We need a small multirotor drone that flies a defibrillator to someone whose heart has stopped, faster than an ambulance gets there. The people around the patient will have no training. They must get at the pads with one pull and no tools, and be able to stop the rotors from beside it. Our dispatcher has to see them and talk them through it. We're a small shop building to order for single ambulance services running field trials, about 20 a year, and each wants its own radios fitted, so the insides must be easy to reach.

The defibrillator is chosen: a case of 126 x 133 x 35 mm, 490 g, with a pad pouch of 116 x 146 x 7 mm, 80 g, already plugged in on a 1.2 m lead. It starts when the pouch is opened. Plan the lift for 4 kg of payload, because services will ask for other kit later. I want 100 km/h, patients up to 2 km away, and enough charge left to fly home. Our chargers and spares are for 22.2 V packs, so stay with that, and hover on about 520 W with the defibrillator aboard. If one motor quits over a street it has to stay up and land.

Without the defibrillator it should weigh under 4.5 kg, so that one person can carry it in one hand. It's stored on a shelf bay 900 long, 400 wide and 320 mm high with its propellers on, and must be ready to fly within a minute, by hand. It waits for weeks on charge, flies in light rain, and lands on pavement or short grass at up to 1 m/s. Build cost should stay below 6,000 euros without the defibrillator, and there's very little to spend before the first order.

# The design

**How many rotors, and where**

The flying mass with the defibrillator is about 4.6 kg, and 8 kg with the full payload. One motor may fail, which rules out four single rotors: losing one leaves nothing to hold up its corner. Six rotors on six arms would survive, but the shelf bay is only 400 mm wide, so nearly every arm would need a hinge. I put six rotors in three coaxial pairs, two at the front sides and one at the tail. Each pair's rotors turn opposite ways, and if one stops the other still lifts that corner.

The 520 W sets the rotor size. With the defibrillator each pair lifts 15 N. A 380 mm disc needs 111 W for that in theory, so three need 332 W, or 511 W at 65 % efficiency. Twelve-inch propellers would need about 640 W. So it is 15 inch, on 4110 outrunners wound for 400 rpm a volt.

At 4,500 rpm in hover each shaft needs about 0.15 N m, against 0.36 rated. Flat out, a motor takes 22 A: 488 W, or 0.50 N m at 7,500 rpm and 80 % efficiency, against a peak of 0.52. Two such motors give 48 N by the same disc sum. I count on 42 N, so three pairs lift 126 N against the 78 N of 8 kg. One motor alone gives about 30 N, twice what its corner needs with the defibrillator.

**Getting a metre of rotors onto the shelf**

In flight the side rotors stand 677 mm apart, so the span over the tips is 1,057 mm. Taking the arms off would mean live plugs and loose parts at an alarm. Instead both side arms swing back 120 degrees beside the body. The tail stays fixed: the bay is long enough, and that saves a hinge. With the blades turned lengthwise it measures about 800 x 362 x 284 mm.

Each arm ends in a milled aluminium fork between two frame plates 35 mm apart, turning on an 8 mm shoulder screw in flanged plastic bushes. A pair's 42 N plus a gust makes 52 N, which at 280 mm is 14.6 N m. Across the plates that is a couple of 394 N, or 25 MPa where the screw bears on 2 mm of plate. A sprung 5 mm pin, pulled from below, locks the arm in either position. Posts stop the arm 0.5 and 1 degree beyond the lock holes, so the pin always finds its hole. The pin sits only 16 mm from the pivot, so 0.1 mm of play lets the rotors wander 1.75 mm. Whether the controller copes is to be tested; if not, the pin must move outward. Sensors on arm and pin must both agree before the motors arm.

**A frame that the budget allows**

Carbon plate and tube would be stiffer, but cost more, and they shade aerials. I use phenolic laminate: 2 mm plates, and 30 mm tubes with a 1 mm wall. The tail tube sees 52 N at 239 mm from its rear frame clamp, 12.4 N m, which is 19 MPa. It bends 3.3 mm at a modulus of 7.5 GPa, which is the price of the cheaper material; a thicker wall must follow if it upsets the controller. Eight upright webs, tenoned and glued between the plates, make them one deep beam from the tail's root to the front legs. The plates and webs are routed from sheet and the tubes sawn and drilled, so none of them needs a mould.

The legs can't be laminate. With the defibrillator aboard, 4.6 kg at 1 m/s carries 2.3 J. Four legs that spring by about 3 mm take that up with a peak near 1,500 N, so I reckon with 730 N on each pair. A leg is some 20 mm wide and 170 mm long below its saddle. In 2.66 mm laminate it would buckle near 80 N, but in 7075 aluminium near 760 N, against the 365 N it gets. Bending at the saddle is 365 N x 153 mm over a section of 24 x 2.66 mm: 219 MPa, against a yield of about 500. Each pair is one laser-cut arch. The skids are laser-cut from 1.9 mm sheet of the same alloy and slot into the arches.

**One pull for the pads**

I first think of a drawer with the whole defibrillator in it. But an open drawer invites someone to lean on it, and it would block the camera just when the dispatcher needs it. So the nose is a lid that pulls right off. A green tab lifts a sprung catch, then draws two prongs out of their sleeves; after 18 mm the lid is free. The pouch is stuck to a shelf on the lid and goes with it to the patient, its lead paying out from a flat coil. The defibrillator stays strapped in its cradle, so the drone must come within reach of that 1.2 m lead. Open blades must not come down beside people. The dispatcher therefore calls them back through the loudspeaker, and lets the drone descend only where the camera shows nobody within 5 m: at 1 m/s the last 2 m take 2 s, in which someone walking comes 3 m nearer. If anyone comes closer, it climbs again. Someone running at 3 m/s comes 6 m, so the distance has to be worked out anew, with the video's delay. Even at full tilt the camera looks 10 degrees ahead of straight down, so to show 5 m behind the drone from 2 m up it needs a lens of about 160 degrees, which is still to be chosen. Once it is down, the flight controller stops the rotors by itself, and the drone is carried over by its handle.

The camera sits below the nose in a ball that tilts 90 degrees on a 9 g servo. Even 50 g hung 15 mm off the axis needs under 0.01 N m, against 0.05 rated.

**Shell and insides**

Moulds for a shell this size would eat the margin of years at 20 aircraft a year. The shells, pods, cradle and saddles are therefore sintered in PA12, the shells and pods painted. That also allows the handle to be part of the canopy: a solid bar over a hand hole, with ribs down to four studs. At three times the loaded weight, 235 N, a rear stud carries 64 N. With the lid off, two thumb screws and a 7 mm push forward free the canopy; tipped up by its tail, it gives access to the three plugs that part its leads. Receiver and defibrillator then lie open, and the modem lifts out through a window in the upper plate.

The 5 Ah pack is strapped to a screwed hatch below. Six motors draw 132 A at most, within its 175 A; the plug is rated at 110 A and the board's terminals at 85 A, so that full draw is for seconds only. Each motor has a 40 A controller between its pair's mounting plates, fed by leads inside the tube; at the pivots these run in a slack loop, of which unfolding takes 33 mm. A red button on top of the canopy, ahead of the handle, opens both of the channels that hold the motor switches on, with no software in between. It is sealed against rain. Each of its two leads has its own plug on top of the frame, so that the canopy still comes off and one loose plug stops nothing in flight. A 2 A charger feeds flush magnetic contacts in the belly, so there is no cord to lift at take-off.

Assembly starts on the lower plate with posts, webs, power board and camera; the upper plate closes the frame. Tail and arms are built aside and slid in. Belly, legs and skids follow, then defibrillator, canopy, lid and battery. The canopy is plugged in once beforehand, so that the stop button and the drives are tried before the defibrillator covers the power board.

**Check against the brief**

- Payload 4 kg: met for lift, at 126 N against 78 N by reckoning. The body has room only for the chosen defibrillator and pads; other kit needs a new cradle and canopy.
- Hover on 520 W at 22.2 V: to be tested. The 511 W rest on an assumed efficiency of 65 % and leave little for the electronics.
- 100 km/h: to be tested, and my main doubt. A 5.5 inch pitch at 7,500 rpm advances 17.5 m/s, and at 30 degrees of tilt the air already comes through at 13.9. If it falls short, would a lower speed do? Steeper propellers would overload these motors, so 100 km/h may need stronger ones.
- 2 km and home: to be tested. At an estimated 70 A each way takes 31 Wh; with two minutes of hovering that makes 79 of the pack's 111 Wh.
- One motor out: thrust suffices with the defibrillator; control is to be tested. With 4 kg it is missed: a corner then needs 26 N of the 30 that one motor gives, too thin a margin to promise. Heavier kit must wait for stronger motors and controllers, whose size and mass have to be worked out.
- Mass under 4.5 kg: met, at 4.0 kg without the feet. The handle is still to be tested at 235 N.
- Shelf bay: met, with 36 mm of height left for the feet, provided the blades are turned lengthwise.
- Ready in a minute: to be tested; two pins and two arms, no tools.
- Landing at 1 m/s: to be tested with the defibrillator, missed with 4 kg. With the defibrillator the legs bend at 219 MPa, but the corner of each foot's slot reaches an estimated 450 of the 500 it bears. The full payload adds a third, and that corner would yield. On one skid the nylon saddle reaches an estimated 44 MPa of the 48 it bears, and a skid that catches while drifting comes close to yield at its slits. Rubber feet must bring the peak down to 1,200 N even at 8 kg: its 4 J then take 6.7 mm, of which the legs give 2.4 and the feet at least 4.3. Their hold has to be worked out: each takes 300 N, which the skid's bare 1.9 mm edge would press into the rubber like a blade, so they need shoes that spread it and stand a sideways catch. Drop tests, some with sideways drift because rubber grips, must show whether saddles and slits then hold. Short grass is to be tried too; the lower blades turn some 90 mm up.
- One pull for the pads, and sight and speech for the dispatcher: provided; to be tried with untrained people, who also have to fetch the drone. Whether the 1 W loudspeaker is heard over turning rotors, and whether the dispatcher sees everyone in time at a landing, is to be tested. The defibrillator's own warnings must also get through the canopy, which may need openings.
- Stopping the rotors: the button is provided, a safe reach to it is not; to be tested with untrained people once it is. On the flank the tail blades would pass about 105 mm from the button, and a longer tail would cost shelf length. On top of the canopy it stands some 180 mm from any blade. But a hand that reaches for it over the nose passes between discs 297 mm apart, about 150 mm from the blades on each side. This stays open: blade guards or a stop outside the discs must be worked out, and a check before arming that both contacts open, as one shorted lead would keep the motors on.
- Access: met for radios and defibrillator. Changing the battery takes a hex key.
- Light rain: to be tested. A lip behind the lid's seam sheds water, but the pods have open cooling slits and the flanks open slots for the arms. The power board needs a sealing coat, not specified yet.
- Weeks on charge: provided; to be tested. Held at 25.2 V the pack ages, so a lower standby voltage that still covers the flight has to be worked out.
- 6,000 euros: not costed. Laminate instead of carbon, sintering instead of moulds, and bought drives serve it. The parts are still to be priced; no mould has to be paid for before the first order.

**Legs near yield, motors near their limit**

The rubber feet, the camera's wide lens and the stronger motors and controllers are not in the model that follows yet. The feet, the lens, the board's coat and a safe reach to the stop hold up its release; the motors hold up heavier kit, and perhaps 100 km/h.

design.py (build123d, millimetres) builds the pieces and their assembly, and ends with product, the parts list, where each made piece names the folder of its shop programs. Its other words: bodies: what moves as one, the first standing still; joins: how the copies of a body hold; joints: a tree, each at 0 in the pose drawn; after: joints that move first; holds_by: the pair that keeps a setting, or hand, or load; stops: copies that meet at the end of a range; springs: their two ends; cables: drawn only; order: each copy with the way it comes from, and how far; show: about six seconds of the product at work; comes_out: pulls right out; carries: the load of its use; yearly: how many are made in a year; spec: the ratings, loads, sizes and flows of such a product; drives: what moves each axis; tools: tool points with their payload; balances: it walks, flies, swims or balances. Part 1 of 3:

FILE: design.py
import functools
import math

from build123d import *
from build123d.topology import SkipClean


# ---- Layout. The nose points to +x. An arm's own x runs from its pod toward its pivot.
TUBE_Z = 154  # height of the arms and the tail spar
TAIL_X = -386  # axis of the tail rotors
PIVOT_X, PIVOT_Y = 72, 107  # fold pivots
ARM_L = 280  # pivot to rotor axis
ARM_TOE = 4.3  # a folded arm points this far outward
FOLD = 120  # from folded to flight
FOLD_STOPS = (-0.5, FOLD + 1)  # the stops lie past the lock holes, so that the sprung pin always meets its hole
TUBE_D, TUBE_WALL = 30, 1
GAP = 35  # between two plates, in the frame and in the pods
PLATE_T = 2
FLOOR_Z, DECK_Z = TUBE_Z - GAP / 2, TUBE_Z + GAP / 2  # the frame plates' inner faces
UNDER_Z, TOP_Z = FLOOR_Z - PLATE_T, DECK_Z + PLATE_T  # and their outer faces

# ---- Shell. Stations from tail to nose, each with a point on the crest, the crest's edge, the spine's foot,
# the shoulder, the flank, the upper chine, the lower chine, the bilge and the keel.
HULL = [
    [(-394, 0, 185), (-401, 0, 185), (-413, 0, 185), (-421, 0, 180), (-423, 0, 166), (-424, 0, 151), (-422, 0, 123), (-412, 0, 117), (-394, 0, 117)],
    [(-391, 0, 185), (-399, 6, 185), (-412, 11, 185), (-421, 17, 180), (-423, 19, 166), (-424, 19, 151), (-422, 18, 123), (-410, 10, 117), (-391, 0, 117)],
    [(-384, 0, 185), (-390, 11, 185), (-398, 23, 184), (-401, 33, 179), (-402, 35, 166), (-402, 35, 151), (-401, 34, 123), (-396, 20, 117), (-384, 0, 117)],
    [(-366, 0, 184), (-366, 11, 184), (-366, 21, 182), (-366, 29, 177), (-366, 33, 166), (-366, 34, 153), (-366, 31, 128), (-366, 18, 119), (-366, 0, 119)],
    [(-332, 0, 176), (-332, 6, 175), (-332, 12, 172), (-332, 18, 168), (-332, 21, 161), (-332, 23, 154), (-332, 19, 136), (-332, 11, 131), (-332, 0, 130)],
    [(-288, 0, 172), (-288, 5, 172), (-288, 11, 170), (-288, 17, 167), (-288, 18, 160), (-288, 18, 153), (-288, 16, 138), (-288, 8, 136), (-288, 0, 135)],
    [(-235, 0, 174), (-235, 5, 174), (-235, 11, 172), (-235, 17, 170), (-235, 19, 162), (-235, 19, 154), (-235, 17, 137), (-235, 9, 135), (-235, 0, 135)],
    [(-185, 0, 181), (-185, 7, 180), (-185, 14, 178), (-185, 24, 175), (-185, 28, 166), (-185, 30, 157), (-185, 28, 134), (-185, 15, 127), (-185, 0, 127)],
    [(-146, 0, 202), (-145, 10, 198), (-145, 21, 191), (-145, 40, 184), (-145, 47, 174), (-145, 54, 164), (-145, 48, 130), (-145, 30, 110), (-145, 0, 108)],
    [(-103, 0, 249), (-103, 13, 244), (-103, 30, 220), (-103, 70, 197), (-103, 81, 184), (-103, 92, 169), (-103, 76, 133), (-103, 55, 103), (-103, 0, 102)],
    [(-55, 0, 264), (-55, 14, 261), (-55, 36, 236), (-55, 102, 214), (-55, 117, 193), (-55, 131, 169), (-50, 104, 135), (-55, 70, 103), (-55, 0, 102)],
    [(-10, 0, 264), (-10, 12, 260), (-10, 34, 243), (-10, 114, 220), (-10, 143, 196), (-10, 170, 170), (-10, 153, 131), (-10, 87, 103), (-10, 0, 102)],
    [(45, 0, 257), (45, 10, 255), (45, 31, 243), (45, 118, 223), (45, 143, 195), (45, 169, 170), (45, 154, 131), (45, 92, 103), (45, 0, 102)],
    [(92, 0, 244), (92, 7, 242), (92, 24, 232), (92, 107, 206), (95, 136, 181), (99, 168, 163), (97, 166, 128), (91, 94, 103), (89, 0, 102)],
    [(121, 0, 236), (121, 6, 235), (122, 20, 227), (123, 105, 197), (131, 127, 181), (146, 162, 160), (134, 151, 130), (117, 88, 103), (109, 0, 102)],
    [(141, 0, 229), (142, 5, 227), (142, 17, 222), (138, 99, 197), (145, 110, 181), (161, 135, 152), (154, 126, 120), (134, 70, 107), (121, 0, 104)],
    [(160, 0, 223), (161, 5, 220), (163, 12, 217), (168, 61, 199), (166, 63, 185), (180, 72, 153), (175, 67, 129), (149, 41, 112), (130, 0, 107)],
    [(174, 0, 219), (177, 3, 218), (184, 5, 215), (200, 18, 206), (193, 19, 189), (209, 23, 160), (204, 20, 147), (161, 13, 124), (137, 0, 111)],
    [(179, 0, 218), (183, 0, 217), (189, 0, 214), (202, 0, 206), (196, 0, 188), (215, 0, 160), (209, 0, 146), (164, 0, 125), (142, 0, 114)],
]
HULL_BLENDS = (99, 6, 99, 7, 99, 8, 8, 99, 99)  # how far the rounding of each line reaches
WALL, STOUT_WALL = 1.2, 1.6  # of the hull; of pods, ball and cradle
PLAY = 0.4  # of a printed hole or pocket over what it takes
PARTING_Z, SEAM = 146, 0.6  # between canopy and belly, which hang on the frame each by itself
CHIN = [(118, 200), (118, 130), (147, 130), (147, 92), (168, 78), (168, 44), (180, 32)]  # half outline of the belly ahead of the arms: it lies under the nose
JOINT_X = -160  # joint between body and tail, which the printer's room needs: bonded below, pegged above
SLOT_CLEAR = 1  # round an arm in the slot of the flank
SILL = [(-46, 200), (-46, 110), (-20, 134), (0, 146), (20, 151), (90, 156), (125, 149), (125, 200)]  # stiffens the lower edge of that slot
SILL_STEP, SILL_STEP_Z = [(92, 200), (92, 160), (115, 155), (115, 200)], 134  # where the skin steps down from the sill, at the slot's front end
# The hand hole under the spine: its outline (x, z) at four distances from the middle.
GRIP = {
    0: [(-100, 220), (-87, 232), (-58, 244), (-22, 247), (-2, 246), (-15, 232), (-42, 222), (-76, 217)],
    20: [(-109, 218), (-90, 234), (-56, 246), (-20, 250), (5, 250), (-12, 234), (-42, 223), (-80, 216)],
    38: [(-100, 222), (-88, 244), (-56, 256), (-20, 260), (3, 254), (-10, 238), (-43, 226), (-77, 219)],
    56: [(-80, 234), (-76, 246), (-56, 258), (-28, 260), (-12, 255), (-20, 244), (-44, 235), (-66, 231)],
}
GRIP_YS = sorted({side * y for y in GRIP for side in (-1, 1)})
GRIP_WALL = [(6, -1), (2, -3), (1, -3), (0, -3), (-6, -4)]  # from the hole's floor to the trough's underside
# The canopy comes off without a tool: two thumb screws behind the lid, and a push forward frees its four studs from their keyholes
CANOPY_STUDS = [(x, side * y) for x, y in ((-100, 44), (21, 78)) for side in (-1, 1)]
THUMB_SCREWS = [(133, -89), (133, 89)]
CANOPY_SLIDE, STUD_NECK, STUD_HEAD = 7, (4, 2.1), (7, 1.8)
BULKHEAD_T, BULKHEAD_ZS = 2, (192, 216)  # ribs that carry the handle's ends to the studs
TAIL_PEGS = [(TAIL_X, -29.5), (TAIL_X, 29.5)]
JOINT_PEGS = [(side * 27, z) for z in (133, 165) for side in (-1, 1)]  # y, z
PEG_D, PEG_L, JOINT_PEG_D = 3, 4, 7
INSERT_D, INSERT_L = 4, 4  # brass heat-set insert M3
TAIL_BOLT_S, TAIL_BOLT_L = 45, 40  # ahead of the tail rotors
SPACER_D = 6  # spacers under the board, and through each tube where a screw would crush it
MAST_AT, MAST_D, MAST_FOOT_Z, MAST_L, MAST_LEAD_R = (-10, 88), 4, 213, 51, 5
FOOT_D, FOOT_SEAT_Z = 13, 211  # the mast stands in a plug, whose hole lets the antenna's connector through
COLLAR_D, COLLAR_Z = 7, 230  # round the mast's foot
PUCK_D, PUCK_H, PUCK_Z, PUCK_TURN = 53, 15, 275, 33
PUCK_SEAM, PUCK_OUTLET = 0.5, 30  # the groove between its halves; how far the cable's sleeve stands out from its axis
HATCH_X, HATCH_SIZE, HATCH_CORNER, HATCH_Z = 29.5, (139, 120, 1.5), 6, 104.5  # the battery is strapped to its hatch on the bench; both hang on four spacers
HATCH_SCREWS = [(x, side * 54) for x in (-30, 84) for side in (-1, 1)]
HATCH_VENT, HATCH_VENTS = (34, 8), (13, 48, 3, 2)  # slot; pitches and numbers
KNOB_HOLE, GRILLE_D, GRILLE_RINGS = 24, 3, ((0, 1), (5, 6), (10, 12))  # under the locks and the loudspeaker
PACK_LEADS, LEAD_WAY_X, LEAD_WAY_Z = [(-15, 116), (-21, 110)], -9, 123  # x, z: the battery's leads loop to their plug in a recess that is open to the hatch
TROUGH_W, TROUGH_Z = 50, 132.6  # room for a finger on each side of that plug
STOP_AT, STOP_M, STOP_TRAVEL, STOP_HOOD_D, STOP_PANEL = (66, 0, 257), 16, 4, 31, 2  # stop button on the canopy, ahead of the handle and far from all blades
CHARGE_AT, CHARGE_M = (-82, 32, HATCH_Z), 12  # flush magnetic contacts; their mate is fixed in the launch stand, and stays there at take-off

# ---- Nose. It is the lid over the pads. It pulls right off, draws their pouch out, and goes with it to the patient: nothing stays in front of the camera.
LID_SEAM = [(240, 203), (133, 194), (146, 168), (146, 90)]  # x, z: in the crease under the brow, and down the ridges of the cheeks
LID_GAP, LID_LIP = 0.4, 3  # a lip of the canopy lies behind that seam and keeps rain out
LID_TRAVEL = 300  # a pull of the arm: the lid is free after 18, and the pouch after 150
SHELF_X, SHELF_Z, SHELF_T = 144, 176.1, 1.4  # the pouch's front edge is stuck on this shelf
PRONG_X, PRONG_Y, PRONG_T, PRONG_H, PRONG_L, PRONG_LEAD = 132, 75.5, 4, 10, 18, 1  # tip, inner face, section and hold of the two prongs that stand in the cradle
PRONG_ROOT_H, SLEEVE_WALL = 16, 2  # where a prong meets the skin; of its sleeve in the cradle
LID_MAGNET = (156, -50)  # stands over the lid's Hall sensor, which reads the field along its axis
TAB_W, TAB_L, TAB_T, TAB_X, TAB_Z = 10, 35, 1, 176, 189.8  # the green pull, through the slit under the brow
# The tab first lifts a sprung catch out of the cradle's tongue, with 3 N, and then draws the lid
CATCH_AT, CATCH_W, CATCH_TURN, CHEEK_T = (192, 0, 172), 6, 12, 2.2
CATCH_HEEL, CATCH_BREAST, CATCH_HOOK = -4, -3, -16  # its underside, front and hook, from the pivot
CATCH_SPRING_X, CATCH_SPRING_D, CATCH_WIRE, CATCH_SPRING_L, CATCH_SPRING_FREE, CATCH_SEAT = 7.5, 5, 0.5, 11, 16, 0.8
TONGUE_W, TONGUE_T, TONGUE_TIP = 16, 3, 181

# ---- Pods. Stations from the outer end to the neck: crest, crest's edge, top and foot of the cellular band, and two points below the seam.
POD = [
    [(-22, 0, 41), (-26, 0, 39), (-31, 0, 30), (-38, 0, 17), (-38, 0, -8), (-24, 0, -20)],
    [(-19, 0, 41), (-25, 7, 39), (-30, 14, 30), (-38, 19, 17), (-38, 20, -8), (-20, 0, -20)],
    [(-10, 0, 42), (-14, 12, 40), (-16, 28, 30), (-19, 37, 17), (-19, 38, -8), (-10, 0, -20)],
    [(12, 0, 43), (12, 11, 42), (12, 27, 29), (13, 37, 17), (13, 39, -8), (12, 0, -20)],
    [(32, 0, 38), (32, 8, 38), (32, 16, 31), (34, 26, 17), (34, 28, -8), (32, 0, -20)],
    [(55, 0, 25), (55, 8, 25), (55, 11, 21), (55, 14, 15), (55, 16, -8), (55, 0, -20)],
    [(78, 0, 20), (78, 7, 20), (78, 8, 17), (78, 8, 10), (78, 8, -8), (78, 0, -20)],
    [(100, 0, 17), (100, 7, 17), (100, 8, 14), (100, 7, 8), (100, 7, -8), (100, 0, -20)],
    [(112, 0, 16), (120, 7, 16), (122, 8, 13), (122, 7, 8), (122, 7, -8), (112, 0, -20)],
    [(116, 0, 16), (121, 0, 16), (123, 0, 13), (123, 0, 8), (123, 0, -8), (116, 0, -20)],
]
POD_BLENDS = (99, 3, 99, 5, 99, 99)
POD_SEAM, POD_ROOM_S, POD_TONGUE_S, POD_BOLT_S, POD_BOLT_Z = 0.6, 52, 97, 80, 17.5
POD_PEGS = [(-18, -29), (-18, 29)]
SLIT_S, SLIT_PITCH, SLIT_W, SLIT_H = -3, 4.5, 1.2, 9
CELL_R, CELL_PITCH, CELL_DEEP, CELL_FOOT_Z = 1.75, 4.4, 0.7, 18.8  # a lattice of triangles
MOTOR_HOLE = 52

# ---- Drives
MOTOR_Z = GAP / 2 + PLATE_T
MOTOR_D, MOTOR_H, MOTOR_BASE, MOTOR_PCD = 48, 22.5, 40, 25  # outrunner 4110, four M3 on a 25 circle
ADAPTER_D, ADAPTER_H, STUD_D, STUD_L = 20, 8.5, 6, 25.5
ADAPTER_PCD, ADAPTER_FLANGE, ADAPTER_HEAD = 17, 5, (4.5, 2.5)  # four M2.5 cap screws hold the adapter on the bell
HUB_D, HUB_H, CONE_H = 19, 8, 3
HUB_Z = MOTOR_Z + MOTOR_H + ADAPTER_H
BLADE = [(5, 14, 0, 6), (16, 19, 16, 5), (30, 28, 23, 4), (46, 35, 23, 3.4), (62, 37, 19.5, 3.1), (80, 36, 15.5, 2.8), (100, 33, 12.5, 2.5),
         (120, 28, 10.5, 2.2), (140, 23, 9, 1.9), (160, 17, 8, 1.5), (178, 11, 7, 1.2), (190, 5, 6.5, 0.9)]  # radius, chord, twist, thickness
BLADE_ANGLES = (-5.5, -4.5, 0, -1.5, 7, 2.5)  # as parked: right, left, tail; upper, lower
MOUNT_S, MOUNT_Y = 20.5, 18.5  # the motor plate's four corner screws
CLAMP_W, CLAMP_L, CLAMP_SLIT, CLAMP_BORE = 10, 44, 1.2, 30.1
PINCH_HOLE = 6.5  # the tail's pinch screws pass the upper plate and bear on their clamps, so the frame can't prop these open
DOG_M, DOG_L, DOG_D, DOG_TIP = 4, 8, 2.5, 2  # a dog-point screw in each clamp keys the tube, and so sets the rotors upright
TUBE_END_S = MOUNT_S - CLAMP_W / 2
ESC_SIZE, ESC_S = (30, 16, 6), -3
PAD_SIZE = (24, 11, 2)  # foam tape
POST_D, TAP_DEEP, CORE_DEEP = 6.35, 8, 10  # M3 in the ends of posts and clamps

# ---- Fold hinge, all
ROOT_R, ROOT_L, ROOT_WEB, ROOT_CHEEK, ROOT_BLEND = 21, 34, 8, 5.5, 8
BUSH_BORE, BUSH_D, BUSH_L, BUSH_FLANGE, BUSH_T = 8, 10, 5.5, 15, 1
ROOT_H = GAP - 2 * BUSH_T - 0.1
SPIGOT_D, SPIGOT_L, SPIGOT_LEAD, SPIGOT_BORE, WEB_BORE = 27.8, 36, 0.6, 25, 21
PIN_D, PIN_HOLE, PIN_A = 4, 4.1, 52  # a plain pin, bonded in with the tube before the leads are threaded past it
LOCK_R, LOCK_D, LOCK_HOLE_D, LOCK_TRAVEL, LOCK_M, LOCK_THREAD = 16, 5, 5.1, 5, 10, 17
MAGNET_D, MAGNET_H, MAGNET_R = 8, 3, 15
STOP_A = 29
CHEEK_HOLE, CHEEK_HOLE_A = 13, 17  # lightens both cheeks, away from the lock pin's track
SEAT_W, SEAT_H, SEAT_SCREW = 16, 14.5, 29
SHOULDER_L, SHIM_T = 40, 1

FRAME = [(-150, 29, 5), (-130, 40, 10), (-92, 60, 10), (-55, 66, 30), (-45, 80, 10), (14, 92, 20), (55, 124, 12), (114, 128, 12), (142, 95, 30), (163, 76, 8), (163, 30, 8), (158, 22, 6)]  # half outline: x, y, radius
LOWER_WINDOWS = [(-116, 0, 32, 32, 6), (-18, 0, 56, 56, 8), (47, 0, 34, 12, 5), (47, 27, 46, 16, 7), (114, 0, 40, 14, 5), (106, 86, 16, 50, 7)]  # x, y to each side, length, width, radius
UPPER_WINDOWS = [(48, 0, 52, 72, 14), (114, 0, 49, 52, 4), (104, 84, 26, 52, 10), (136, 57, 22, 24, 6)]  # controller and modem lift out through the first two
BOARD_WINDOW = [(-84, 9, 4), (-71, 9, 3.5), (-71, 18, 3.5), (-64, 18, 3.4), (-64, 44, 5), (-42, 44, 8), (-35, 50, 8), (10, 50, 8)]  # half outline: the power board lifts out with its sockets
LEAD_WINDOW, LUG_HOLE, STRAP_SLOT = (-70, 20, 20, 20, 5), 12, (19.4, 4, 1.7)  # for the charger's lead and the minus lug; for the plus lug
SPAR_CLAMPS = (-142, -91)
SPAR_END_X = SPAR_CLAMPS[1] + CLAMP_W / 2
MID_POSTS, HANDLE_POSTS = [(-40, -72), (-40, 72)], [(12, -78), (12, 78)]
REAR_WEB, SIDE_WEB, TAIL_WEB, FRONT_WEB = (-69, 48.5, 41), (-2, 70, 0), (sum(SPAR_CLAMPS) / 2, 25, 0), (72, 47, -18)  # shear webs, in a row from the rear legs to the front ones: x, y, angle
WEB_L, WEB_T = 64, 1.5
TENON_X, TENON_L, TENON_H, TENON_LEAD, NOTCH_R, KEY_HOLE = 19, 12, 1.8, 0.8, 1.7, 5
TIE_W, TIE_HEAD = 2.5, (5, 4.7, 3.6)
TIE_X, TIE_Z, TIE_IN, TIE_BUNDLE = 26, 5.1, 3.2, 11  # a tie through two holes holds an arm's leads to its web
BOARD_X, BOARD_SIZE, BOARD_CORNER, BOARD_HOLES, SPACER_H = -27, (70, 84, 1.6), 4, (60, 74), 6
SOCKET_AT, SOCKET_X, OUTLET_AT = 8, 10, 11  # motor sockets and 5 V outlets, from the middle of their row
BOARD_INLET, INLET_TURNS = [(-17, 35), (-28, 21.8)], (90, 180)  # screw terminals for plus and minus, and the ways in which their lugs hang over the edge
TERMINAL_SIZE, TERMINAL_M, TERMINAL_PIN, TERMINAL_HOLE = (10, 10, 6.5), 4, (1.13, 1.13, 3), 1.85  # Wuerth REDCUBE 74650194
TERMINAL_PINS = (4.435, 4.435, 3, 3)  # pitches and numbers
LUG_W, LUG_T, LUG_REACH, LUG_D, LUG_L = 9, 1.5, 11.5, 7, 13  # right-angle tubular lug: its palm, from the screw to the barrel, and the barrel
STOP_PLUGS, ARM_PLUG, CHARGE_PLUG = [(-19, 9), (-19, 0)], (-20.5, -36), (-15, 21.5)  # the stop button's two contacts; flight controller; charger
BATTERY_X, BATTERY_SIZE, BATTERY_PADS = 30, (136, 96, 24), (104, 68)
STRAP_W, STRAP_T, BATTERY_STRAPS = 16, 1.2, (2, 58)
PLUG_AT, PLUG_SIZE, POLE_PITCH, POLE_D, POLE_L, MAIN_LEAD_D = (-67, -34, 115), (16, 34, 26), 15, 8, 11, 6.3  # mouth of the QS8 socket; each half's sizes; 8 AWG
SHROUD_T = 1.5  # round the pins, which end 1 inside its mouth
HOUSING_EARS = [(PLUG_AT[0] + side * 14, PLUG_AT[1] + 15) for side in (-1, 1)]
CONTROLLER_X, CONTROLLER_SIZE = 47, (46, 36, 16)
MODEM_X, MODEM_SIZE = 114, (46, 50, 16)
AERIAL_AT, AERIAL_SIZE = (-10, 103, 194), (60, 16, 0.6)
RECEIVER_X, RECEIVER_SIZE = -112, (36, 24, 10)
SPEAKER_AT, SPEAKER_D, SPEAKER_OPEN = (138, -60), 40, 35
MIC_AT, MIC_D, MIC_H = (145, 60), 9.7, 4.5
SENSOR_AT, SENSOR_SIZE = (60, 98), (12, 8, 3)  # just beyond the magnet's place in flight, where the field rises steeply
COUPLER_AT, COUPLER_SIZE, COUPLER_PLUG, COUPLER_GRIP = (64, 85), (12, 12, 6), (10, 9, 4), 0.04  # the antenna's lead parts here, on top of the frame
STOP_COUPLERS_AT = [(-108, 21), (-108, -21)]  # and here the two leads of the stop button, each by itself
AED_X, AED_SIZE, AED_STRAP_X, AED_SOCKET = -17, (126, 133, 35), -2, (22, 24)  # its socket: y, height
POUCH_X, POUCH_SIZE, POUCH_CORNER = 107, (116, 146, 7), 12  # two adult pads of 100 x 130, back to back, inside a seal of 8
PAD_LEAD_D, COIL_R, COIL_PITCH, COIL_TURNS = 2, 52, 5, 4  # their twin lead, 1.2 m long, lies in a flat coil on the pouch
LEAD_TIE_X, LEAD_TIE_Z, LEAD_TIE_IN, LEAD_TIE_BUNDLE = 72, 194, 0.8, 4.8  # a tie on the cradle takes the pull off its plug
CRADLE_T, CRADLE_H, CRADLE_CORNER, CRADLE_LEDGE, CRADLE_EAR, CRADLE_FLANGE = 1.6, 13, 8.4, 10, 3, 6
CRADLE_SCREWS = [(x, side * y) for x, y in ((-28, 77), (125, 80)) for side in (-1, 1)]
RUNNER_Y, CHANNEL_LIP, CROSSBAR_W = 38, 4, 10  # the pouch slides on two runners, with its edges in two channels

# ---- Landing gear
GEAR_X, ARCH_T, SKID_T = 116, 2.66, 1.9
SKID_Y, SKID_LEAN = 179, 22
SKID = [(0, 21.5, 200), (30, 23, 200), (80, 32, 60), (106, 32, 40), (172, 14, 6.5), (172, 0, 6.5)]  # half outline: x, height, radius
SKID_HOLES = [(0, 13, 6.5), (13, 13.5, 7), (27, 14, 8), (41, 15, 9.5), (57.5, 15.5, 11), (75, 16.5, 12), (106.5, 15.5, 11), (125, 14, 10.5), (138.5, 12, 9.5), (152, 10, 8), (164.5, 8, 5.5)]  # x, height, diameter
SKID_SLIT_X, SKID_SLIT_V, SKID_SLIT_W = 91, 18, 2
LAP_V, LAP_PLAY, RELIEF_D = 22, 0.25, 1.8  # where arch and skid meet in their half lap; the play and the corner relief of a slotted joint
ARCH_TOP, ARCH_UNDER = 124, 100
ARCH_OUTER = [(68, ARCH_TOP, 40), (131, 79, 200)]  # y, z, radius
ARCH_TOE = [(8.5, 22, 30), (5, 6, 1.8), (-5, 6, 1.8)]  # across the skid, up it, radius; the outer prong holds the leaning skid in a landing, and widens toward its root
ARCH_INNER = [(153, 30, 60), (113, 67, 200), (58, ARCH_UNDER, 70)]
SADDLE_SIZE, SADDLE_RIB, SADDLE_HOLES, SADDLE_BOLTS, SADDLE_BOLT_Z = (28, 76, 6), (11, 52), (17, 64), (-18, 18), 115
SADDLE_WAIST = (16, 42, 5)  # the flange's ends carry a landing on one skid; between them it is cut away beside the rib
ROOF_T = 2  # of the belly's pockets, which the saddles hold against the frame
WASHER_D, WASHER_T = 9, 0.8  # the gear screws bear on washers and sleeves, so that no nylon carries their preload

# ---- Camera
BALL_AT, BALL_R, BALL_PITCH, LENS_D, BALL_GAP = (195, 0, 124), 29, 10, 16, 1.5
TILT = (-20, 70)
STEM_ANGLE, STEM_T, IDLER_D, YOKE_T = 35, 5, 4, 3.4
BALL_SCREWS, BALL_PEGS, BALL_SCREW_Z = [(-10, -22), (-10, 22)], [(9, -22), (9, 22)], -3
TAPPING_L, TAPPING_HEAD, TAPPING_PILOT = 9.5, 4.2, 1.7
BRACKET_SCREWS = [(149, -11), (149, 11)]
SERVO_L, SERVO_W, SERVO_AX, SERVO_UP, SERVO_DOWN, SERVO_EARS, SERVO_HOLES = 22.8, 12.2, 6.1, 6.8, 15.9, 32.3, (-19.2, 8.6)  # 9 g servo
HORN_Z, HORN_D, HORN_REACH = (11.3, 13.5, 15), 7.2, 14

M3_CLEAR, EDGE_BREAK = 3.4, 0.3
UP, DOWN = (Align.CENTER, Align.CENTER, Align.MIN), (Align.CENTER, Align.CENTER, Align.MAX)
OVER = Rot(180, 0, 0)
SIDES = (-1, 1)  # right, left
grow = functools.partial(add, clean=False)  # features on lofted skins, whose faces must not be merged
carve = functools.partial(add, clean=False, mode=Mode.SUBTRACT)


def polar(radius, degrees):
    return radius * math.cos(math.radians(degrees)), radius * math.sin(math.radians(degrees))


def corners(size, x=0):
    return [(x + a * size[0] / 2, b * size[1] / 2) for a in (-1, 1) for b in (-1, 1)]


def pivot(side, swing=0):
    """A fold pivot on the floor, with x along its arm."""
    return Pos(PIVOT_X, side * PIVOT_Y) * Rot(0, 0, 180 - side * (ARM_TOE + swing))


def on_plan(place, x, y=0):
    p = (place * Pos(x, y)).position
    return p.X, p.Y


LOCK_LINES = [pivot(side) * Rot(0, 0, side * FOLD) for side in SIDES]  # x from the pivot through the lock pin
STOP_POSTS = [on_plan(pivot(side, swing), STOP_A, way * side * (TUBE_D + POST_D) / 2) for side in SIDES for swing, way in zip(FOLD_STOPS, (1, -1))]
GEAR_POSTS = [p for x in (-GEAR_X, GEAR_X) for p in corners(SADDLE_HOLES, x)]
SPAR_SCREWS, SPAR_PINCHES = ([(x, side * MOUNT_Y) for x in SPAR_CLAMPS] for side in SIDES)  # on the solid side of the clamps, and across their slits
CANOPY_BOSSES = CANOPY_STUDS + THUMB_SCREWS
MOTOR_HOLES = [polar(MOTOR_PCD / 2, 45 + 90 * k) for k in range(4)]
WEBS = [Pos(x, side * y) * Rot(0, 0, side * angle) for x, y, angle in (REAR_WEB, SIDE_WEB, TAIL_WEB, FRONT_WEB) for side in SIDES]
SKID_Z = SKID_T / 2 * math.sin(math.radians(SKID_LEAN))


def rounded(points):
    """A face through corners (x, y, radius)."""
    ends = []
    for before, here, after in zip(points[-1:] + points, points, points[1:] + points[:1]):
        p = Vector(here[:2])
        a, b = (Vector(before[:2]) - p).normalized(), (Vector(after[:2]) - p).normalized()
        half, r = math.radians(a.get_angle(b)) / 2, here[2]
        ends.append((p + a * (r / math.tan(half)), p + (a + b).normalized() * (r / math.sin(half) - r), p + b * (r / math.tan(half))))
    edges = [Edge.make_three_point_arc(*arc) for arc in ends if (arc[0] - arc[2]).length > 1e-6]
    edges += [Edge.make_line(a[2], b[0]) for a, b in zip(ends, ends[1:] + ends[:1])]
    face = Face(Wire(edges))
    return face if face.normal_at().Z > 0 else -face


def both_sides(half):
    return half + [(x, -y, r) for x, y, r in reversed(half)]


def both_ends(half):
    return half + [(-x, y, r) for x, y, r in reversed(half) if x]


def rod(d, start, end):
    way = Vector(end) - Vector(start)
    return Solid.make_cylinder(d / 2, way.length, Plane(start, x_dir=way.cross(Vector(1, 2, 3)), z_dir=way))


def pillars(d, places, z0, z1):
    return [rod(d, (x, y, z0), (x, y, z1)) for x, y in places]


def brick(x0, x1, y0, y1, z0, z1):
    return Solid.make_box(x1 - x0, y1 - y0, z1 - z0, Plane((x0, y0, z0)))


def prism(face, z0, z1):
    return Solid.extrude(face.moved(Pos(0, 0, z0)), (0, 0, z1 - z0))


def across(face, y0, y1):
    """A side outline (x, z), drawn out from y0 to y1."""
    return prism(face, -y1, -y0).moved(Plane.XZ.location)


# ---- Sculpted skins


def flip(p):
    return Vector(p.X, -p.Y, p.Z)


def faired(points, steps):
    """Points on the cubic B-spline of a polygon that starts and ends on the plane of symmetry."""
    p, out = [flip(points[1]), *points, flip(points[-2]), points[-1]], []
    for k in range((len(points) - 1) * steps + 1):
        i, t = k // steps, k % steps / steps
        out.append((p[i] * (1 - t) ** 3 + p[i + 1] * (3 * t**3 - 6 * t * t + 4) + p[i + 2] * (3 * t * (1 + t - t * t) + 1) + p[i + 3] * t**3) / 6)
    return out


def lines_plan(stations, blends, steps):
    """The control polygons of the left half's sections, with so many steps from station to station."""
    rows = []
    for station in stations:
        points = [Vector(p) for p in station]
        row = points[:1]
        for a, b, reach_a, reach_b in zip(points, points[1:], blends, blends[1:]):
            span = (b - a).length
            row += [a + (b - a) * min(reach_a / span, 1 / 3), b + (a - b) * min(reach_b / span, 1 / 3), b]
        rows.append(row)
    return [list(row) for row in zip(*(faired(line, steps) for line in zip(*rows)))]


def normal(net, i, j):
    last, end = len(net) - 1, len(net[0]) - 1

    def at(a, b):
        p = net[last - abs(last - abs(a))][end - abs(end - abs(b))]
        return p if 0 <= a <= last and 0 <= b <= end else flip(p)

    if i in (0, last) and j in (0, end):
        return (normal(net, abs(i - 1), j) + normal(net, i, abs(j - 1))).normalized()
    return (at(i + 1, j) - at(i - 1, j)).normalized().cross((at(i, j + 1) - at(i, j - 1)).normalized()).normalized()


def flank(net, inset=0):
    """The left half of a skin, lofted through its sections; with an inset, its inner face."""
    sections = []
    for i, row in enumerate(net):
        p = [q - normal(net, i, j) * inset for j, q in enumerate(row)]
        start, end = ([(a * 4 + b + flip(b)) / 6, (a * 2 + b) / 3] for a, b in ((p[0], p[1]), (p[-1], p[-2])))
        knots = [0] * 3 + list(range(len(p))) + [len(p) - 1] * 3
        sections.append(Wire([Edge.make_bspline(start + p[1:-1] + end[::-1], knots, 3)]))
    return Shell.make_loft(sections).face()


def skin(net, inset=0):
    half = flank(net, inset)
    return Solid(Shell([half, half.mirror(Plane.XZ)]))


def hand_hole():
    """The tunnel under the handle."""
    rings = [[(x, y, z) for x, z in GRIP[abs(y)]] for y in GRIP_YS]
    return Solid.make_loft([Wire([Edge.make_spline(ring, periodic=True, parameters=list(range(len(ring) + 1)))]) for ring in rings])


def hand_hole_wall():
    """The trough round that tunnel, and the solid bar above it."""
    sections = []
    for y in GRIP_YS:
        ring = GRIP[abs(y)]
        floor = [Vector(x + dx, y * 1.08, z + dz) for (x, z), (dx, dz) in zip(ring[4:] + ring[:1], GRIP_WALL)]
        rim = [floor[-1], Vector(floor[-1].X - 2, floor[-1].Y, 280), Vector(floor[0].X + 2, floor[0].Y, 280), floor[0]]
        sections.append(Wire([Edge.make_spline(floor, parameters=list(range(len(floor)))), *Wire.make_polygon(rim, close=False).edges()]))
    return Solid.make_loft(sections)


def lid_outline(margin, low=90):
    """All that lies ahead of the lid's seam, by that margin."""
    face = rounded([(x, z, 0) for x, z in LID_SEAM[:-1] + [(LID_SEAM[-1][0], low), (LID_SEAM[0][0], low)]])
    return across(Face(face.outer_wire().offset_2d(-margin, Kind.INTERSECTION)) if margin else face, -200, 200)


def arm_sweep(side):
    """The room in which an arm swings: the slot in the flank."""
    r = TUBE_D / 2 + SLOT_CLEAR
    folded, flying = (pivot(side, swing) for swing in FOLD_STOPS)
    points = [on_plan(folded, 0, side * r), on_plan(folded, 200, side * r), on_plan(pivot(side, FOLD / 2), 260), on_plan(flying, 200, -side * r), on_plan(flying, 0, -side * r)]
    return prism(rounded([(*p, 0) for p in points]), TUBE_Z - r, TUBE_Z + r)


def hatch_outline(margin):
    with BuildSketch() as plan, Locations((HATCH_X, 0)):
        RectangleRounded(HATCH_SIZE[0] + 2 * margin, HATCH_SIZE[1] + 2 * margin, HATCH_CORNER + margin)
    return plan.face()


TAIL_BOLT = [(TAIL_X + TAIL_BOLT_S, 0)]
TAIL_INSERT_Z = TUBE_Z + TUBE_D / 2
TAIL_HEAD_Z = TAIL_INSERT_Z + INSERT_L - TAIL_BOLT_L
ROOF_Z = UNDER_Z - ROOF_T
AT_CATCH = Pos(CATCH_AT)
AT_STOP = Pos(STOP_AT)
MAST_LEAD = [on_plan(Pos(MAST_AT), *polar(MAST_LEAD_R, PUCK_TURN))]
POUCH_Z, SLEEVE_MOUTH, CHANNEL_Y = SHELF_Z + SHELF_T, PRONG_X + PRONG_L, PRONG_Y - PLAY - CRADLE_T
SPRING_FOOT = CATCH_HEEL + CATCH_SEAT - CATCH_SPRING_L


@functools.cache
def hull(inset=0):
    return skin(lines_plan(HULL, HULL_BLENDS, 3), inset)


def shell_section(box, solid):
    """The part of the hull in a box, hollow but for the bosses and ribs that are listed."""
    return (hull() & box).cut(hull(WALL).cut(*solid))


def belly_room(gap):
    return prism(rounded(both_sides([(JOINT_X, 200 - gap, 0), *[(x - gap, y - gap, 0) for x, y in CHIN]])), 90, PARTING_Z - gap)


def joint_flange():
    return brick(JOINT_X - 2, JOINT_X + 2, -60, 60, 90, 220)


def tube_way(start, end, seat, screw):
    """Room for a tube along x, and for the spacer through it. Along the seat it is flattened, so that a shell bears on the tube."""
    lands = [brick(*seat, -5, 5, *sorted((side * TUBE_D / 2, side * TUBE_D))) for side in SIDES]
    return rod(TUBE_D + PLAY, (start, 0, 0), (end, 0, 0)).cut(*lands).fuse(*pillars(SPACER_D + 2 * PLAY, [(screw, 0)], -TUBE_D / 2, TUBE_D / 2))


def spar_way():
    return tube_way(0, JOINT_X + 5 - TAIL_X, (TAIL_BOLT_S - 6, TAIL_BOLT_S + 6), TAIL_BOLT_S).moved(Pos(TAIL_X, 0, TUBE_Z))


def spar_entry():
    """Lets the upper flanges come down over the spar."""
    return brick(JOINT_X - 3, JOINT_X + 3, -TUBE_D / 2 - 0.3, TUBE_D / 2 + 0.3, PARTING_Z - 1, TUBE_Z)


def joint_pegs(upper, play=0):
    return [rod(JOINT_PEG_D + play, (JOINT_X - 1, y, z), (JOINT_X + PEG_L, y, z)) for y, z in JOINT_PEGS if (z > PARTING_Z) == upper]


def rain_lip():
    """A second skin behind the lid's seam, which reaches in under the lid's edge."""
    band = lid_outline(-LID_LIP, PARTING_Z) - lid_outline(LID_LIP, 90)
    return (hull(WALL + LID_GAP) & band).fuse(hull(WALL / 2) & band - lid_outline(0)).cut(hull(2 * WALL + LID_GAP))


def make_canopy():
    bosses = pillars(9, CANOPY_STUDS, TOP_Z, 280) + pillars(FOOT_D + 4, [MAST_AT], FOOT_SEAT_Z - 1.5, 280)
    ribs = [brick(x - BULKHEAD_T / 2, x + BULKHEAD_T / 2, -y, y, z, 280) for (x, y), z in zip(CANOPY_STUDS[1::2], BULKHEAD_ZS)]
    hood = rod(STOP_HOOD_D, (0, 0, 0), (0, 0, -45)).moved(AT_STOP).cut(hull(WALL / 2))
    with SkipClean(), BuildPart() as canopy:
        grow(shell_section(brick(JOINT_X, 230, -200, 200, 90, 300) - belly_room(0) - lid_outline(0), [hand_hole_wall(), joint_flange(), *bosses, *ribs]))
        grow([rain_lip(), hood, *(boss & hull(WALL / 2) for boss in pillars(9, THUMB_SCREWS, TOP_Z, 280))])
        carve(hand_hole())
        carve([rod(STOP_HOOD_D - 2 * WALL, (0, 0, -STOP_PANEL), (0, 0, -45)).moved(AT_STOP), rod(STOP_M + PLAY, (0, 0, 1), (0, 0, -5)).moved(AT_STOP)])
        carve([arm_sweep(side) for side in SIDES] + [spar_way(), spar_entry()])
        carve(pillars(INSERT_D, CANOPY_BOSSES, TOP_Z - 1, TOP_Z + INSERT_L + 1.5) + joint_pegs(True, PLAY))
        carve(pillars(FOOT_D + PLAY, [MAST_AT], FOOT_SEAT_Z, 280) + pillars(FOOT_D - 2, [MAST_AT], 200, 280) + pillars(3.6, MAST_LEAD, 200, FOOT_SEAT_Z + 1))
    return canopy.part


def make_mast_foot():
    with SkipClean(), BuildPart() as foot:
        grow(pillars(FOOT_D, [MAST_AT], FOOT_SEAT_Z, 280)[0] & hull())
        grow(pillars(COLLAR_D, [MAST_AT], MAST_FOOT_Z, COLLAR_Z))
        groove = brick(MAST_LEAD_R, FOOT_D, -1.7, 1.7, 200, 280).moved(Pos(MAST_AT) * Rot(0, 0, PUCK_TURN))
        carve(pillars(MAST_D + PLAY, [MAST_AT], MAST_FOOT_Z, 280) + pillars(3.4, MAST_LEAD, 200, 280) + [groove])
    return foot.part


def pad_shelf():
    """The shelf under the pouch's front edge, the magnet's boss, and the two prongs."""
    root, outer = SLEEVE_MOUTH + PLAY, PRONG_Y + PRONG_T
    with BuildPart() as shelf:
        add(brick(PRONG_X, 220, PRONG_Y, outer, SHELF_Z, SHELF_Z + PRONG_H))
        chamfer(shelf.edges().group_by(Axis.X)[0], PRONG_LEAD)
        add(brick(root, 220, PRONG_Y, outer, SHELF_Z, SHELF_Z + PRONG_ROOT_H))
        add([brick(SHELF_X, 220, 0, CHANNEL_Y - 2 * PLAY, SHELF_Z, POUCH_Z), brick(root, 220, 0, outer, SHELF_Z, POUCH_Z)])
        mirror(about=Plane.XZ)
        add(pillars(MAGNET_D + 3, [LID_MAGNET], POUCH_Z - MAGNET_H - 0.2, POUCH_Z))
        add(pillars(MAGNET_D + PLAY, [LID_MAGNET], TOP_Z, POUCH_Z), mode=Mode.SUBTRACT)
        add(brick(SHELF_X, 220, -CATCH_W / 2 - 0.5, CATCH_W / 2 + 0.5, SHELF_Z, POUCH_Z), mode=Mode.SUBTRACT)  # the catch goes in here
    return shelf.solids()


def catch_box():
    """Two cheeks about the catch's pivot, the shelf and pin of its spring, and its two stops."""
    inner, outer, x0 = CATCH_W / 2 + 0.5, CATCH_W / 2 + 0.5 + CHEEK_T, -7.5
    with BuildPart() as box:
        add(brick(x0, 30, -outer, outer, SPRING_FOOT - STOUT_WALL, POUCH_Z - CATCH_AT[2]))
        add(brick(x0, 30, -inner, inner, SPRING_FOOT, 10), mode=Mode.SUBTRACT)
        add(rod(3.6, (CATCH_SPRING_X, 0, SPRING_FOOT), (CATCH_SPRING_X, 0, SPRING_FOOT + 6)))
        add(brick(x0, x0 + 3, -inner, inner, CATCH_HEEL - 3, CATCH_HEEL))
        add(rod(M3_CLEAR, (0, -outer, 0), (0, outer, 0)), mode=Mode.SUBTRACT)
    return [box.part.moved(AT_CATCH), brick(CATCH_BREAST, 20, -inner, inner, 10, 15).moved(AT_CATCH * Rot(0, CATCH_TURN, 0))]


def make_lid():
    x, _, z = BALL_AT
    ball_way = [Solid.make_sphere(BALL_R + BALL_GAP, Plane(BALL_AT, z_dir=(1, 0, 0))), rod(2 * (BALL_R + BALL_GAP), (100, 0, z), BALL_AT)]
    with SkipClean(), BuildPart() as lid:
        grow((hull() & lid_outline(LID_GAP) - belly_room(0)).cut(hull(WALL)))
        grow([piece & hull(WALL / 2) for piece in (*pad_shelf(), *catch_box())])
        carve(ball_way[0].fuse(ball_way[1]))
        carve(brick(x - 3, 220, -TAB_W / 2 - 0.5, TAB_W / 2 + 0.5, TAB_Z - 1, TAB_Z + TAB_T + 0.3))  # slit for the pull tab
    return lid.part


def make_catch():
    """A bell crank: the tab on its top, a hook behind with a ramp that lets the lid click shut, and the spring under its toe."""
    top, hook = TAB_Z - CATCH_AT[2], CATCH_HOOK
    with BuildPart() as catch:
        with BuildSketch(Plane.XZ):
            add(rounded([(11, CATCH_HEEL, 0), (11, -1, 1), (3, 4, 3), (CATCH_BREAST, 5, 1), (CATCH_BREAST, top, 0), (hook, top, 0), (hook, top - 2, 0), (-10, 10, 2), (hook - 6, 7, 1),
                         (hook - 6, 3.6, 0), (hook - 1.5, 0.7, 0), (hook, 0.7, 0), (hook, 3.6, 0), (-9.5, 3.6, 1), (-8, CATCH_HEEL, 0)]))
            Circle(M3_CLEAR / 2, mode=Mode.SUBTRACT)
        extrude(amount=CATCH_W / 2, both=True)
        with Locations((CATCH_SPRING_X, 0, CATCH_HEEL)):
            Box(CATCH_SPRING_D + 0.6, CATCH_W, CATCH_SEAT, align=UP, mode=Mode.SUBTRACT)
    return catch.part


def make_belly():
    a, b = SADDLE_SIZE[0] / 2 + PLAY, SADDLE_SIZE[1] / 2 + PLAY
    pockets = [[brick(x - a - w, x + a + w, -b - w, b + w, 90, top) for x in (-GEAR_X, GEAR_X)] for w, top in ((WALL, UNDER_Z), (0, ROOF_Z))]
    (px, py, _), (cx, cy, cz), half = PLUG_AT, CHARGE_AT, PLUG_SIZE[0] / 2 + 2 + PLAY
    trough = [brick(px - TROUGH_W / 2 - w, px + TROUGH_W / 2 + w, -200, py + w, 90, TROUGH_Z + w) for w in (WALL, 0)]
    lead_way = [brick(px, LEAD_WAY_X + w, -200, y - HATCH_SIZE[1] / 2, 90, LEAD_WAY_Z + w) for w, y in ((WALL, -2), (0, HATCH_CORNER))]
    rims = [prism(hatch_outline(2.5), 90, HATCH_Z + 2), *pillars(CHARGE_M + 8, [(cx, cy)], 90, cz + 2)]
    sills = [prism(rounded([(x, side * y, 0) for x, y in SILL]), FLOOR_Z - 0.5, TUBE_Z) for side in SIDES]
    with SkipClean(), BuildPart() as belly:
        grow(shell_section(belly_room(SEAM), [*pockets[0], trough[0], lead_way[0], joint_flange(), *rims, *sills]))
        carve([arm_sweep(side) for side in SIDES] + [spar_way(), *pillars(2 * (BALL_R + BALL_GAP), [BALL_AT[:2]], 90, 160)])
        carve([trough[1], *pockets[1], *pillars(CHARGE_M + 3, [(cx, cy)], 90, cz)])
        holes = [prism(hatch_outline(PLAY), 90, HATCH_Z + 3), lead_way[1], brick(px - half, px + half, py - 1, py + PLUG_SIZE[2] + 2 + PLAY, 90, UNDER_Z)]
        holes += [brick(x - ARCH_T / 2 - 0.5, x + ARCH_T / 2 + 0.5, -y, y, 90, ARCH_TOP + 0.5) for x, y in ((-GEAR_X, 90), (GEAR_X, 104))]
        holes += pillars(SPACER_D + PLAY, GEAR_POSTS, ROOF_Z - 1, UNDER_Z + 1) + joint_pegs(False, PLAY)
        holes += pillars(7, [MID_POSTS[0], corners(BOARD_HOLES, BOARD_X)[0]], TROUGH_Z - 0.5, UNDER_Z)  # for two screw heads over the trough
        holes += pillars(CHARGE_M + PLAY, [(cx, cy)], 90, cz + 3)
        holes += [prism(rounded([(x, side * y, 0) for x, y in SILL_STEP]), SILL_STEP_Z, TUBE_Z) for side in SIDES]
        holes += pillars(KNOB_HOLE, [on_plan(line, LOCK_R) for line in LOCK_LINES], 90, 125)
        holes += pillars(GRILLE_D, [on_plan(Pos(SPEAKER_AT) * Pos(4, 0), *polar(r, 360 / n * k)) for r, n in GRILLE_RINGS for k in range(n)] + [MIC_AT], 90, UNDER_Z)
        carve(holes)
    return belly.part


def tail_section(z0, z1):
    boss = brick(TAIL_BOLT[0][0] - 5, TAIL_BOLT[0][0] + 5, -7, 7, 90, 220)
    blocks = [brick(x - 3.5, x + 3.5, *sorted((y - math.copysign(3.2, y), 2 * y)), PARTING_Z - 5, PARTING_Z + PEG_L + 2) for x, y in TAIL_PEGS]
    section = shell_section(brick(-440, JOINT_X, -80, 80, z0, z1), [joint_flange(), boss, *blocks])
    return section.cut(spar_way(), *pillars(MOTOR_HOLE, [(TAIL_X, 0)], 90, 220))

def make_tail_fairing():
    with SkipClean(), BuildPart() as fairing:
        grow(tail_section(PARTING_Z, 220))
        entry = brick(TAIL_X, JOINT_X + 1, -TUBE_D / 2 - 0.1, TUBE_D / 2 + 0.1, PARTING_Z - 1, TUBE_Z)
        holes = pillars(INSERT_D, TAIL_BOLT, TUBE_Z, TAIL_INSERT_Z + INSERT_L + 1) + pillars(PEG_D + PLAY, TAIL_PEGS, PARTING_Z - 1, PARTING_Z + PEG_L + 0.5)
        carve([entry, *holes])
        grow(joint_pegs(True))
    return fairing.part


def make_tail_cover():
    with SkipClean(), BuildPart() as cover:
        grow(tail_section(90, PARTING_Z - SEAM))
        carve(pillars(M3_CLEAR, TAIL_BOLT, 90, TUBE_Z) + pillars(6.4, TAIL_BOLT, 90, TAIL_HEAD_Z))
        grow(joint_pegs(False) + pillars(PEG_D, TAIL_PEGS, PARTING_Z - 1, PARTING_Z + PEG_L))
    return cover.part


def pod_cells():
    """Triangular cells, point up and point down in turn, in rows on the sloping band of a pod's left side."""
    net = [faired(row, 8) for row in lines_plan(POD, POD_BLENDS, 48)]
    rise, cells, placed = CELL_PITCH * math.sin(math.radians(60)), [], []
    for tier in range(6):
        run, last, way = 0, None, 1 - 2 * (tier % 2)
        for i, row in enumerate(net[: 48 * 6]):
            j = next((j for j, p in enumerate(row) if p.Z < CELL_FOOT_Z), 1)
            foot = row[j] + (row[j - 1] - row[j]) * ((CELL_FOOT_Z - row[j].Z) / (row[j - 1].Z - row[j].Z))
            rest, p = tier * rise, foot
            while j > 1 and (row[j - 1] - p).length < rest:
                rest, p, j = rest - (row[j - 1] - p).length, row[j - 1], j - 1
            uphill = (row[j - 1] - p).normalized()
            p += uphill * rest
            run, last = run + ((p - last).length if last else 0), p
            if run < CELL_PITCH / 2:
                continue
            run, way, out = 0, -way, normal(net, i, j)
            point = out.cross(Vector(0, 0, way)).cross(out).normalized()
            centre = p - point * rise / 6
            free = math.hypot(p.X, p.Y) > MOTOR_HOLE / 2 + 4.5 and p.Y > (11 if p.X > 0 else 2.5)
            if free and all((centre - q).length > (CELL_R + 0.5 if way != other else 2 * CELL_R) for q, other in placed):
                triangle = rounded([(*polar(CELL_R, 120 * k), 0) for k in range(3)])
                cells.append(prism(triangle, -CELL_DEEP, 1).moved(Plane(centre, x_dir=point, z_dir=out).location))
                placed.append((centre, way))
    return cells


def make_pod_half():
    """Upper and lower halves are alike: each has a peg on one side and a hole on the other."""
    net = lines_plan(POD, POD_BLENDS, 3)
    slits = [brick(x - SLIT_W / 2, x + SLIT_W / 2, -50, 50, -1, SLIT_H) for x in (SLIT_S + SLIT_PITCH * (k - 1.5) for k in range(4))]
    cells = pod_cells()
    with SkipClean(), BuildPart() as half:
        grow(skin(net) & brick(-50, POD_TONGUE_S, -50, 50, POD_SEAM / 2, 50))
        carve(skin(net, STOUT_WALL).cut(brick(POD_ROOM_S, 130, -50, 50, -30, 50), *pillars(7, POD_PEGS, -30, PEG_L + 2)))
        carve([rod(MOTOR_HOLE, (0, 0, 22), (0, 0, 50)), tube_way(30, 130, (POD_ROOM_S + 4, 120), POD_BOLT_S), *slits])
        carve(pillars(M3_CLEAR, [(POD_BOLT_S, 0)], 0, 30) + pillars(6.4, [(POD_BOLT_S, 0)], POD_BOLT_Z, 31) + pillars(PEG_D + PLAY, POD_PEGS[:1], -1, PEG_L + 0.5))
        grow(pillars(5, POD_PEGS[1:], -POD_SEAM / 2, 1) + pillars(PEG_D, POD_PEGS[1:], -PEG_L, 0))
        carve(cells + [cell.mirror(Plane.XZ) for cell in cells])
    return half.part


# ---- Frame


def mortise():
    """Takes a web's tenon; the reliefs let its ends be flat from side to side."""
    with BuildSketch() as slot:
        Rectangle(TENON_L + LAP_PLAY, WEB_T + LAP_PLAY)
        with GridLocations(TENON_L + LAP_PLAY - RELIEF_D, 1, 2, 1):
            SlotCenterToCenter(WEB_T + LAP_PLAY, RELIEF_D, rotation=90)
    return slot.face()


def keyhole():
    with BuildSketch() as hole:
        SlotCenterPoint((CANOPY_SLIDE / 2, 0), (0, 0), STUD_NECK[0] + 0.3)
        with Locations((CANOPY_SLIDE, 0)):
            Circle(STUD_HEAD[0] / 2 + 0.3)
    return hole.face()


def to_each_side(windows):
    return [(x, y, *size) for x, out, *size in windows for y in {-out, out}]


def frame_plate(holes, windows, cut_outs=()):
    slots = [mortise().moved(web * Pos(end * TENON_X, 0)) for web in WEBS for end in (-1, 1)] + list(cut_outs)
    shared = [(M3_CLEAR, STOP_POSTS + GEAR_POSTS + MID_POSTS + HANDLE_POSTS + SPAR_SCREWS), (BUSH_BORE, [on_plan(pivot(side), 0) for side in SIDES])]
    with BuildPart() as plate:
        with BuildSketch():
            add(rounded(both_sides(FRAME)))
            for d, places in shared + holes:
                with Locations(*places):
                    Circle(d / 2, mode=Mode.SUBTRACT)
            for x, y, length, width, radius in windows:
                with Locations((x, y)):
                    RectangleRounded(length, width, radius, mode=Mode.SUBTRACT)
            add(slots, mode=Mode.SUBTRACT)
        extrude(amount=PLATE_T)
    return plate.part


def make_lower_plate():
    screws = corners(BOARD_HOLES, BOARD_X) + SPAR_PINCHES + BRACKET_SCREWS + HATCH_SCREWS + HOUSING_EARS + [on_plan(line, SEAT_SCREW) for line in LOCK_LINES]
    holes = [(M3_CLEAR, screws + [MIC_AT]), (LOCK_M + 0.5, [on_plan(line, LOCK_R) for line in LOCK_LINES]), (SPEAKER_OPEN, [SPEAKER_AT]), (LUG_HOLE, [on_plan(TERMINALS[0], LUG_REACH)])]
    return frame_plate(holes, to_each_side(LOWER_WINDOWS) + [LEAD_WINDOW])


def make_upper_plate():
    strap_slot = (AED_STRAP_X, (AED_SIZE[1] + STRAP_SLOT[1]) / 2, *STRAP_SLOT)
    cut_outs = [rounded(both_sides(BOARD_WINDOW)), *(keyhole().moved(Pos(at)) for at in CANOPY_STUDS)]
    return frame_plate([(M3_CLEAR, THUMB_SCREWS + CRADLE_SCREWS), (PINCH_HOLE, SPAR_PINCHES)], to_each_side(UPPER_WINDOWS + [strap_slot]), cut_outs)


def make_frame_web():
    """Stands between the plates, so that they carry arms, tail, handle and legs as one deep beam."""
    with BuildPart() as web:
        with BuildSketch():
            Rectangle(WEB_L, GAP)
            with GridLocations(2 * TENON_X, GAP, 2, 2):
                with GridLocations(TENON_L + 2 * NOTCH_R, 1, 2, 1):
                    Circle(NOTCH_R, mode=Mode.SUBTRACT)
                RectangleRounded(TENON_L, 2 * TENON_H, TENON_LEAD)
            with Locations((SPAR_CLAMPS[0] - TAIL_WEB[0], 0)):
                Circle(KEY_HOLE / 2, mode=Mode.SUBTRACT)  # for the spar's dog screw
            with Locations((TIE_X, -TIE_Z), (TIE_X, TIE_Z)):
                Circle(M3_CLEAR / 2, mode=Mode.SUBTRACT)
        extrude(amount=WEB_T)
    return web.part


def blind_m3():
    """A tapped hole and its core, downward from z = 0."""
    return [rod(3, (0, 0, 0), (0, 0, -TAP_DEEP)), rod(2.5, (0, 0, 0), (0, 0, -CORE_DEEP))]


def make_post():
    with BuildPart() as post:
        Cylinder(POST_D / 2, GAP, align=UP)
        chamfer(post.edges().filter_by(GeomType.CIRCLE), EDGE_BREAK)
        add([hole.moved(end) for end in (Pos(0, 0, GAP), OVER) for hole in blind_m3()], mode=Mode.SUBTRACT)
    return post.part


def make_tube_clamp():
    """A slit collar about y that stands between two plates. The screw across the slit squeezes the tube, at 0.3 N m."""
    with BuildPart() as clamp:
        with BuildSketch(Plane.XZ):
            Rectangle(CLAMP_L, GAP)
            Circle(CLAMP_BORE / 2, mode=Mode.SUBTRACT)
            Rectangle(CLAMP_L, CLAMP_SLIT, align=(Align.MIN, Align.CENTER), mode=Mode.SUBTRACT)
        extrude(amount=CLAMP_W / 2, both=True)
        chamfer(clamp.edges().filter_by(GeomType.CIRCLE), EDGE_BREAK)  # lead-in for the tube
        with Locations((MOUNT_Y, 0)):
            Cylinder(M3_CLEAR / 2, GAP, align=UP, mode=Mode.SUBTRACT)
            Cylinder(1.5, GAP, align=DOWN, mode=Mode.SUBTRACT)
        add([hole.moved(Pos(-MOUNT_Y, 0) * turn * Pos(0, 0, GAP / 2)) for turn in (Pos(), OVER) for hole in blind_m3()], mode=Mode.SUBTRACT)
        add(rod(DOG_M, (0, 0, 0), (-CLAMP_L, 0, 0)), mode=Mode.SUBTRACT)
    return clamp.part


ARM_TUBE_END = ARM_L - ROOT_L
ARM_HOLES, ARM_DOGS = [(POD_BOLT_S, SPACER_D + 0.1), (ARM_L - PIN_A, PIN_HOLE)], [MOUNT_S]
SPAR_END, SPAR_HOLES, SPAR_DOGS = SPAR_END_X - TAIL_X, [(TAIL_BOLT_S, SPACER_D + 0.1)], [MOUNT_S, SPAR_CLAMPS[0] - TAIL_X]
DOG_HOLE = DOG_D + 0.1


def tube(end, holes, dogs):
    with BuildPart() as piece:
        with BuildSketch(Plane.YZ.offset(TUBE_END_S)):
            Circle(TUBE_D / 2)
            Circle(TUBE_D / 2 - TUBE_WALL, mode=Mode.SUBTRACT)
        extrude(amount=end - TUBE_END_S)
        for s, d in holes:
            with Locations((s, 0)):
                Cylinder(d / 2, 2 * TUBE_D, mode=Mode.SUBTRACT)
        add([rod(DOG_HOLE, (s, 0, 0), (s, -TUBE_D, 0)) for s in dogs], mode=Mode.SUBTRACT)
    return piece.part


def make_arm_tube():
    return tube(ARM_TUBE_END, ARM_HOLES, ARM_DOGS)


def make_tail_spar():
    return tube(SPAR_END, SPAR_HOLES, SPAR_DOGS)


def root_outline(length):
    with BuildSketch() as plan:
        Circle(ROOT_R)
        Rectangle(length, TUBE_D, align=(Align.MIN, Align.CENTER))
        fillet(plan.vertices().filter_by(lambda v: 0 < v.X < ROOT_R and abs(v.Y) > 1), ROOT_BLEND)
    return plan.face()


LOCK_HOLES = [polar(LOCK_R, side * FOLD) for side in SIDES]


def make_arm_root():
    """A fork about the pivot, with a spigot for the tube along +x. The leads pass between its cheeks."""
    with BuildPart() as root:
        extrude(root_outline(ROOT_L), amount=ROOT_H / 2, both=True)
        with Locations((ROOT_L - ROOT_WEB, 0)):
            Box(3 * ROOT_R, 3 * ROOT_R, ROOT_H - 2 * ROOT_CHEEK, align=(Align.MAX, Align.CENTER, Align.CENTER), mode=Mode.SUBTRACT)
        with BuildSketch(Plane.YZ.offset(ROOT_L)):
            Circle(SPIGOT_D / 2)
        extrude(amount=SPIGOT_L)
        chamfer(root.edges().group_by(Axis.X)[-1], SPIGOT_LEAD)
        with Locations(Plane.YZ.offset(ROOT_L + SPIGOT_L)):
            Cylinder(SPIGOT_BORE / 2, SPIGOT_L, align=DOWN, mode=Mode.SUBTRACT)
            Cylinder(WEB_BORE / 2, SPIGOT_L + ROOT_WEB + 1, align=DOWN, mode=Mode.SUBTRACT)
        Cylinder(BUSH_D / 2, GAP, mode=Mode.SUBTRACT)
        with Locations(*LOCK_HOLES):
            Cylinder(LOCK_HOLE_D / 2, GAP, mode=Mode.SUBTRACT)
        mouths = [edge for face in (root.faces().sort_by(Axis.Z)[k] for k in (0, -1)) for wire in face.inner_wires() for edge in wire.edges()]
        chamfer(mouths, EDGE_BREAK)  # lead-ins for the bushes and the lock pin
        with Locations((PIN_A, 0)):
            Cylinder(PIN_HOLE / 2, GAP, mode=Mode.SUBTRACT)
        with Locations((CHEEK_HOLE_A, 0)):
            Cylinder(CHEEK_HOLE / 2, GAP, mode=Mode.SUBTRACT)
        with Locations((-MAGNET_R, 0, ROOT_H / 2)):
            Cylinder(MAGNET_D / 2 + 0.05, MAGNET_H + 0.1, align=DOWN, mode=Mode.SUBTRACT)
    return root.part


SEAT_HOLES = [(0, 6, 1), (LOCK_R, LOCK_M, 1), (SEAT_SCREW, 3, 0.5)]  # x, thread, pitch


def make_hinge_seat():
    """Under the lower plate: takes the threads of the pivot screw and of the lock plunger."""
    with BuildPart() as seat:
        with BuildSketch():
            add(rounded(both_sides([(-6.5, 6.5, 5), (LOCK_R + 4, SEAT_W / 2 + 0.5, 12), (SEAT_SCREW + 4.5, 4, 3)])))
            for x, d, _ in SEAT_HOLES:
                with Locations((x, 0)):
                    Circle(d / 2, mode=Mode.SUBTRACT)
        extrude(amount=-SEAT_H)
    return seat.part
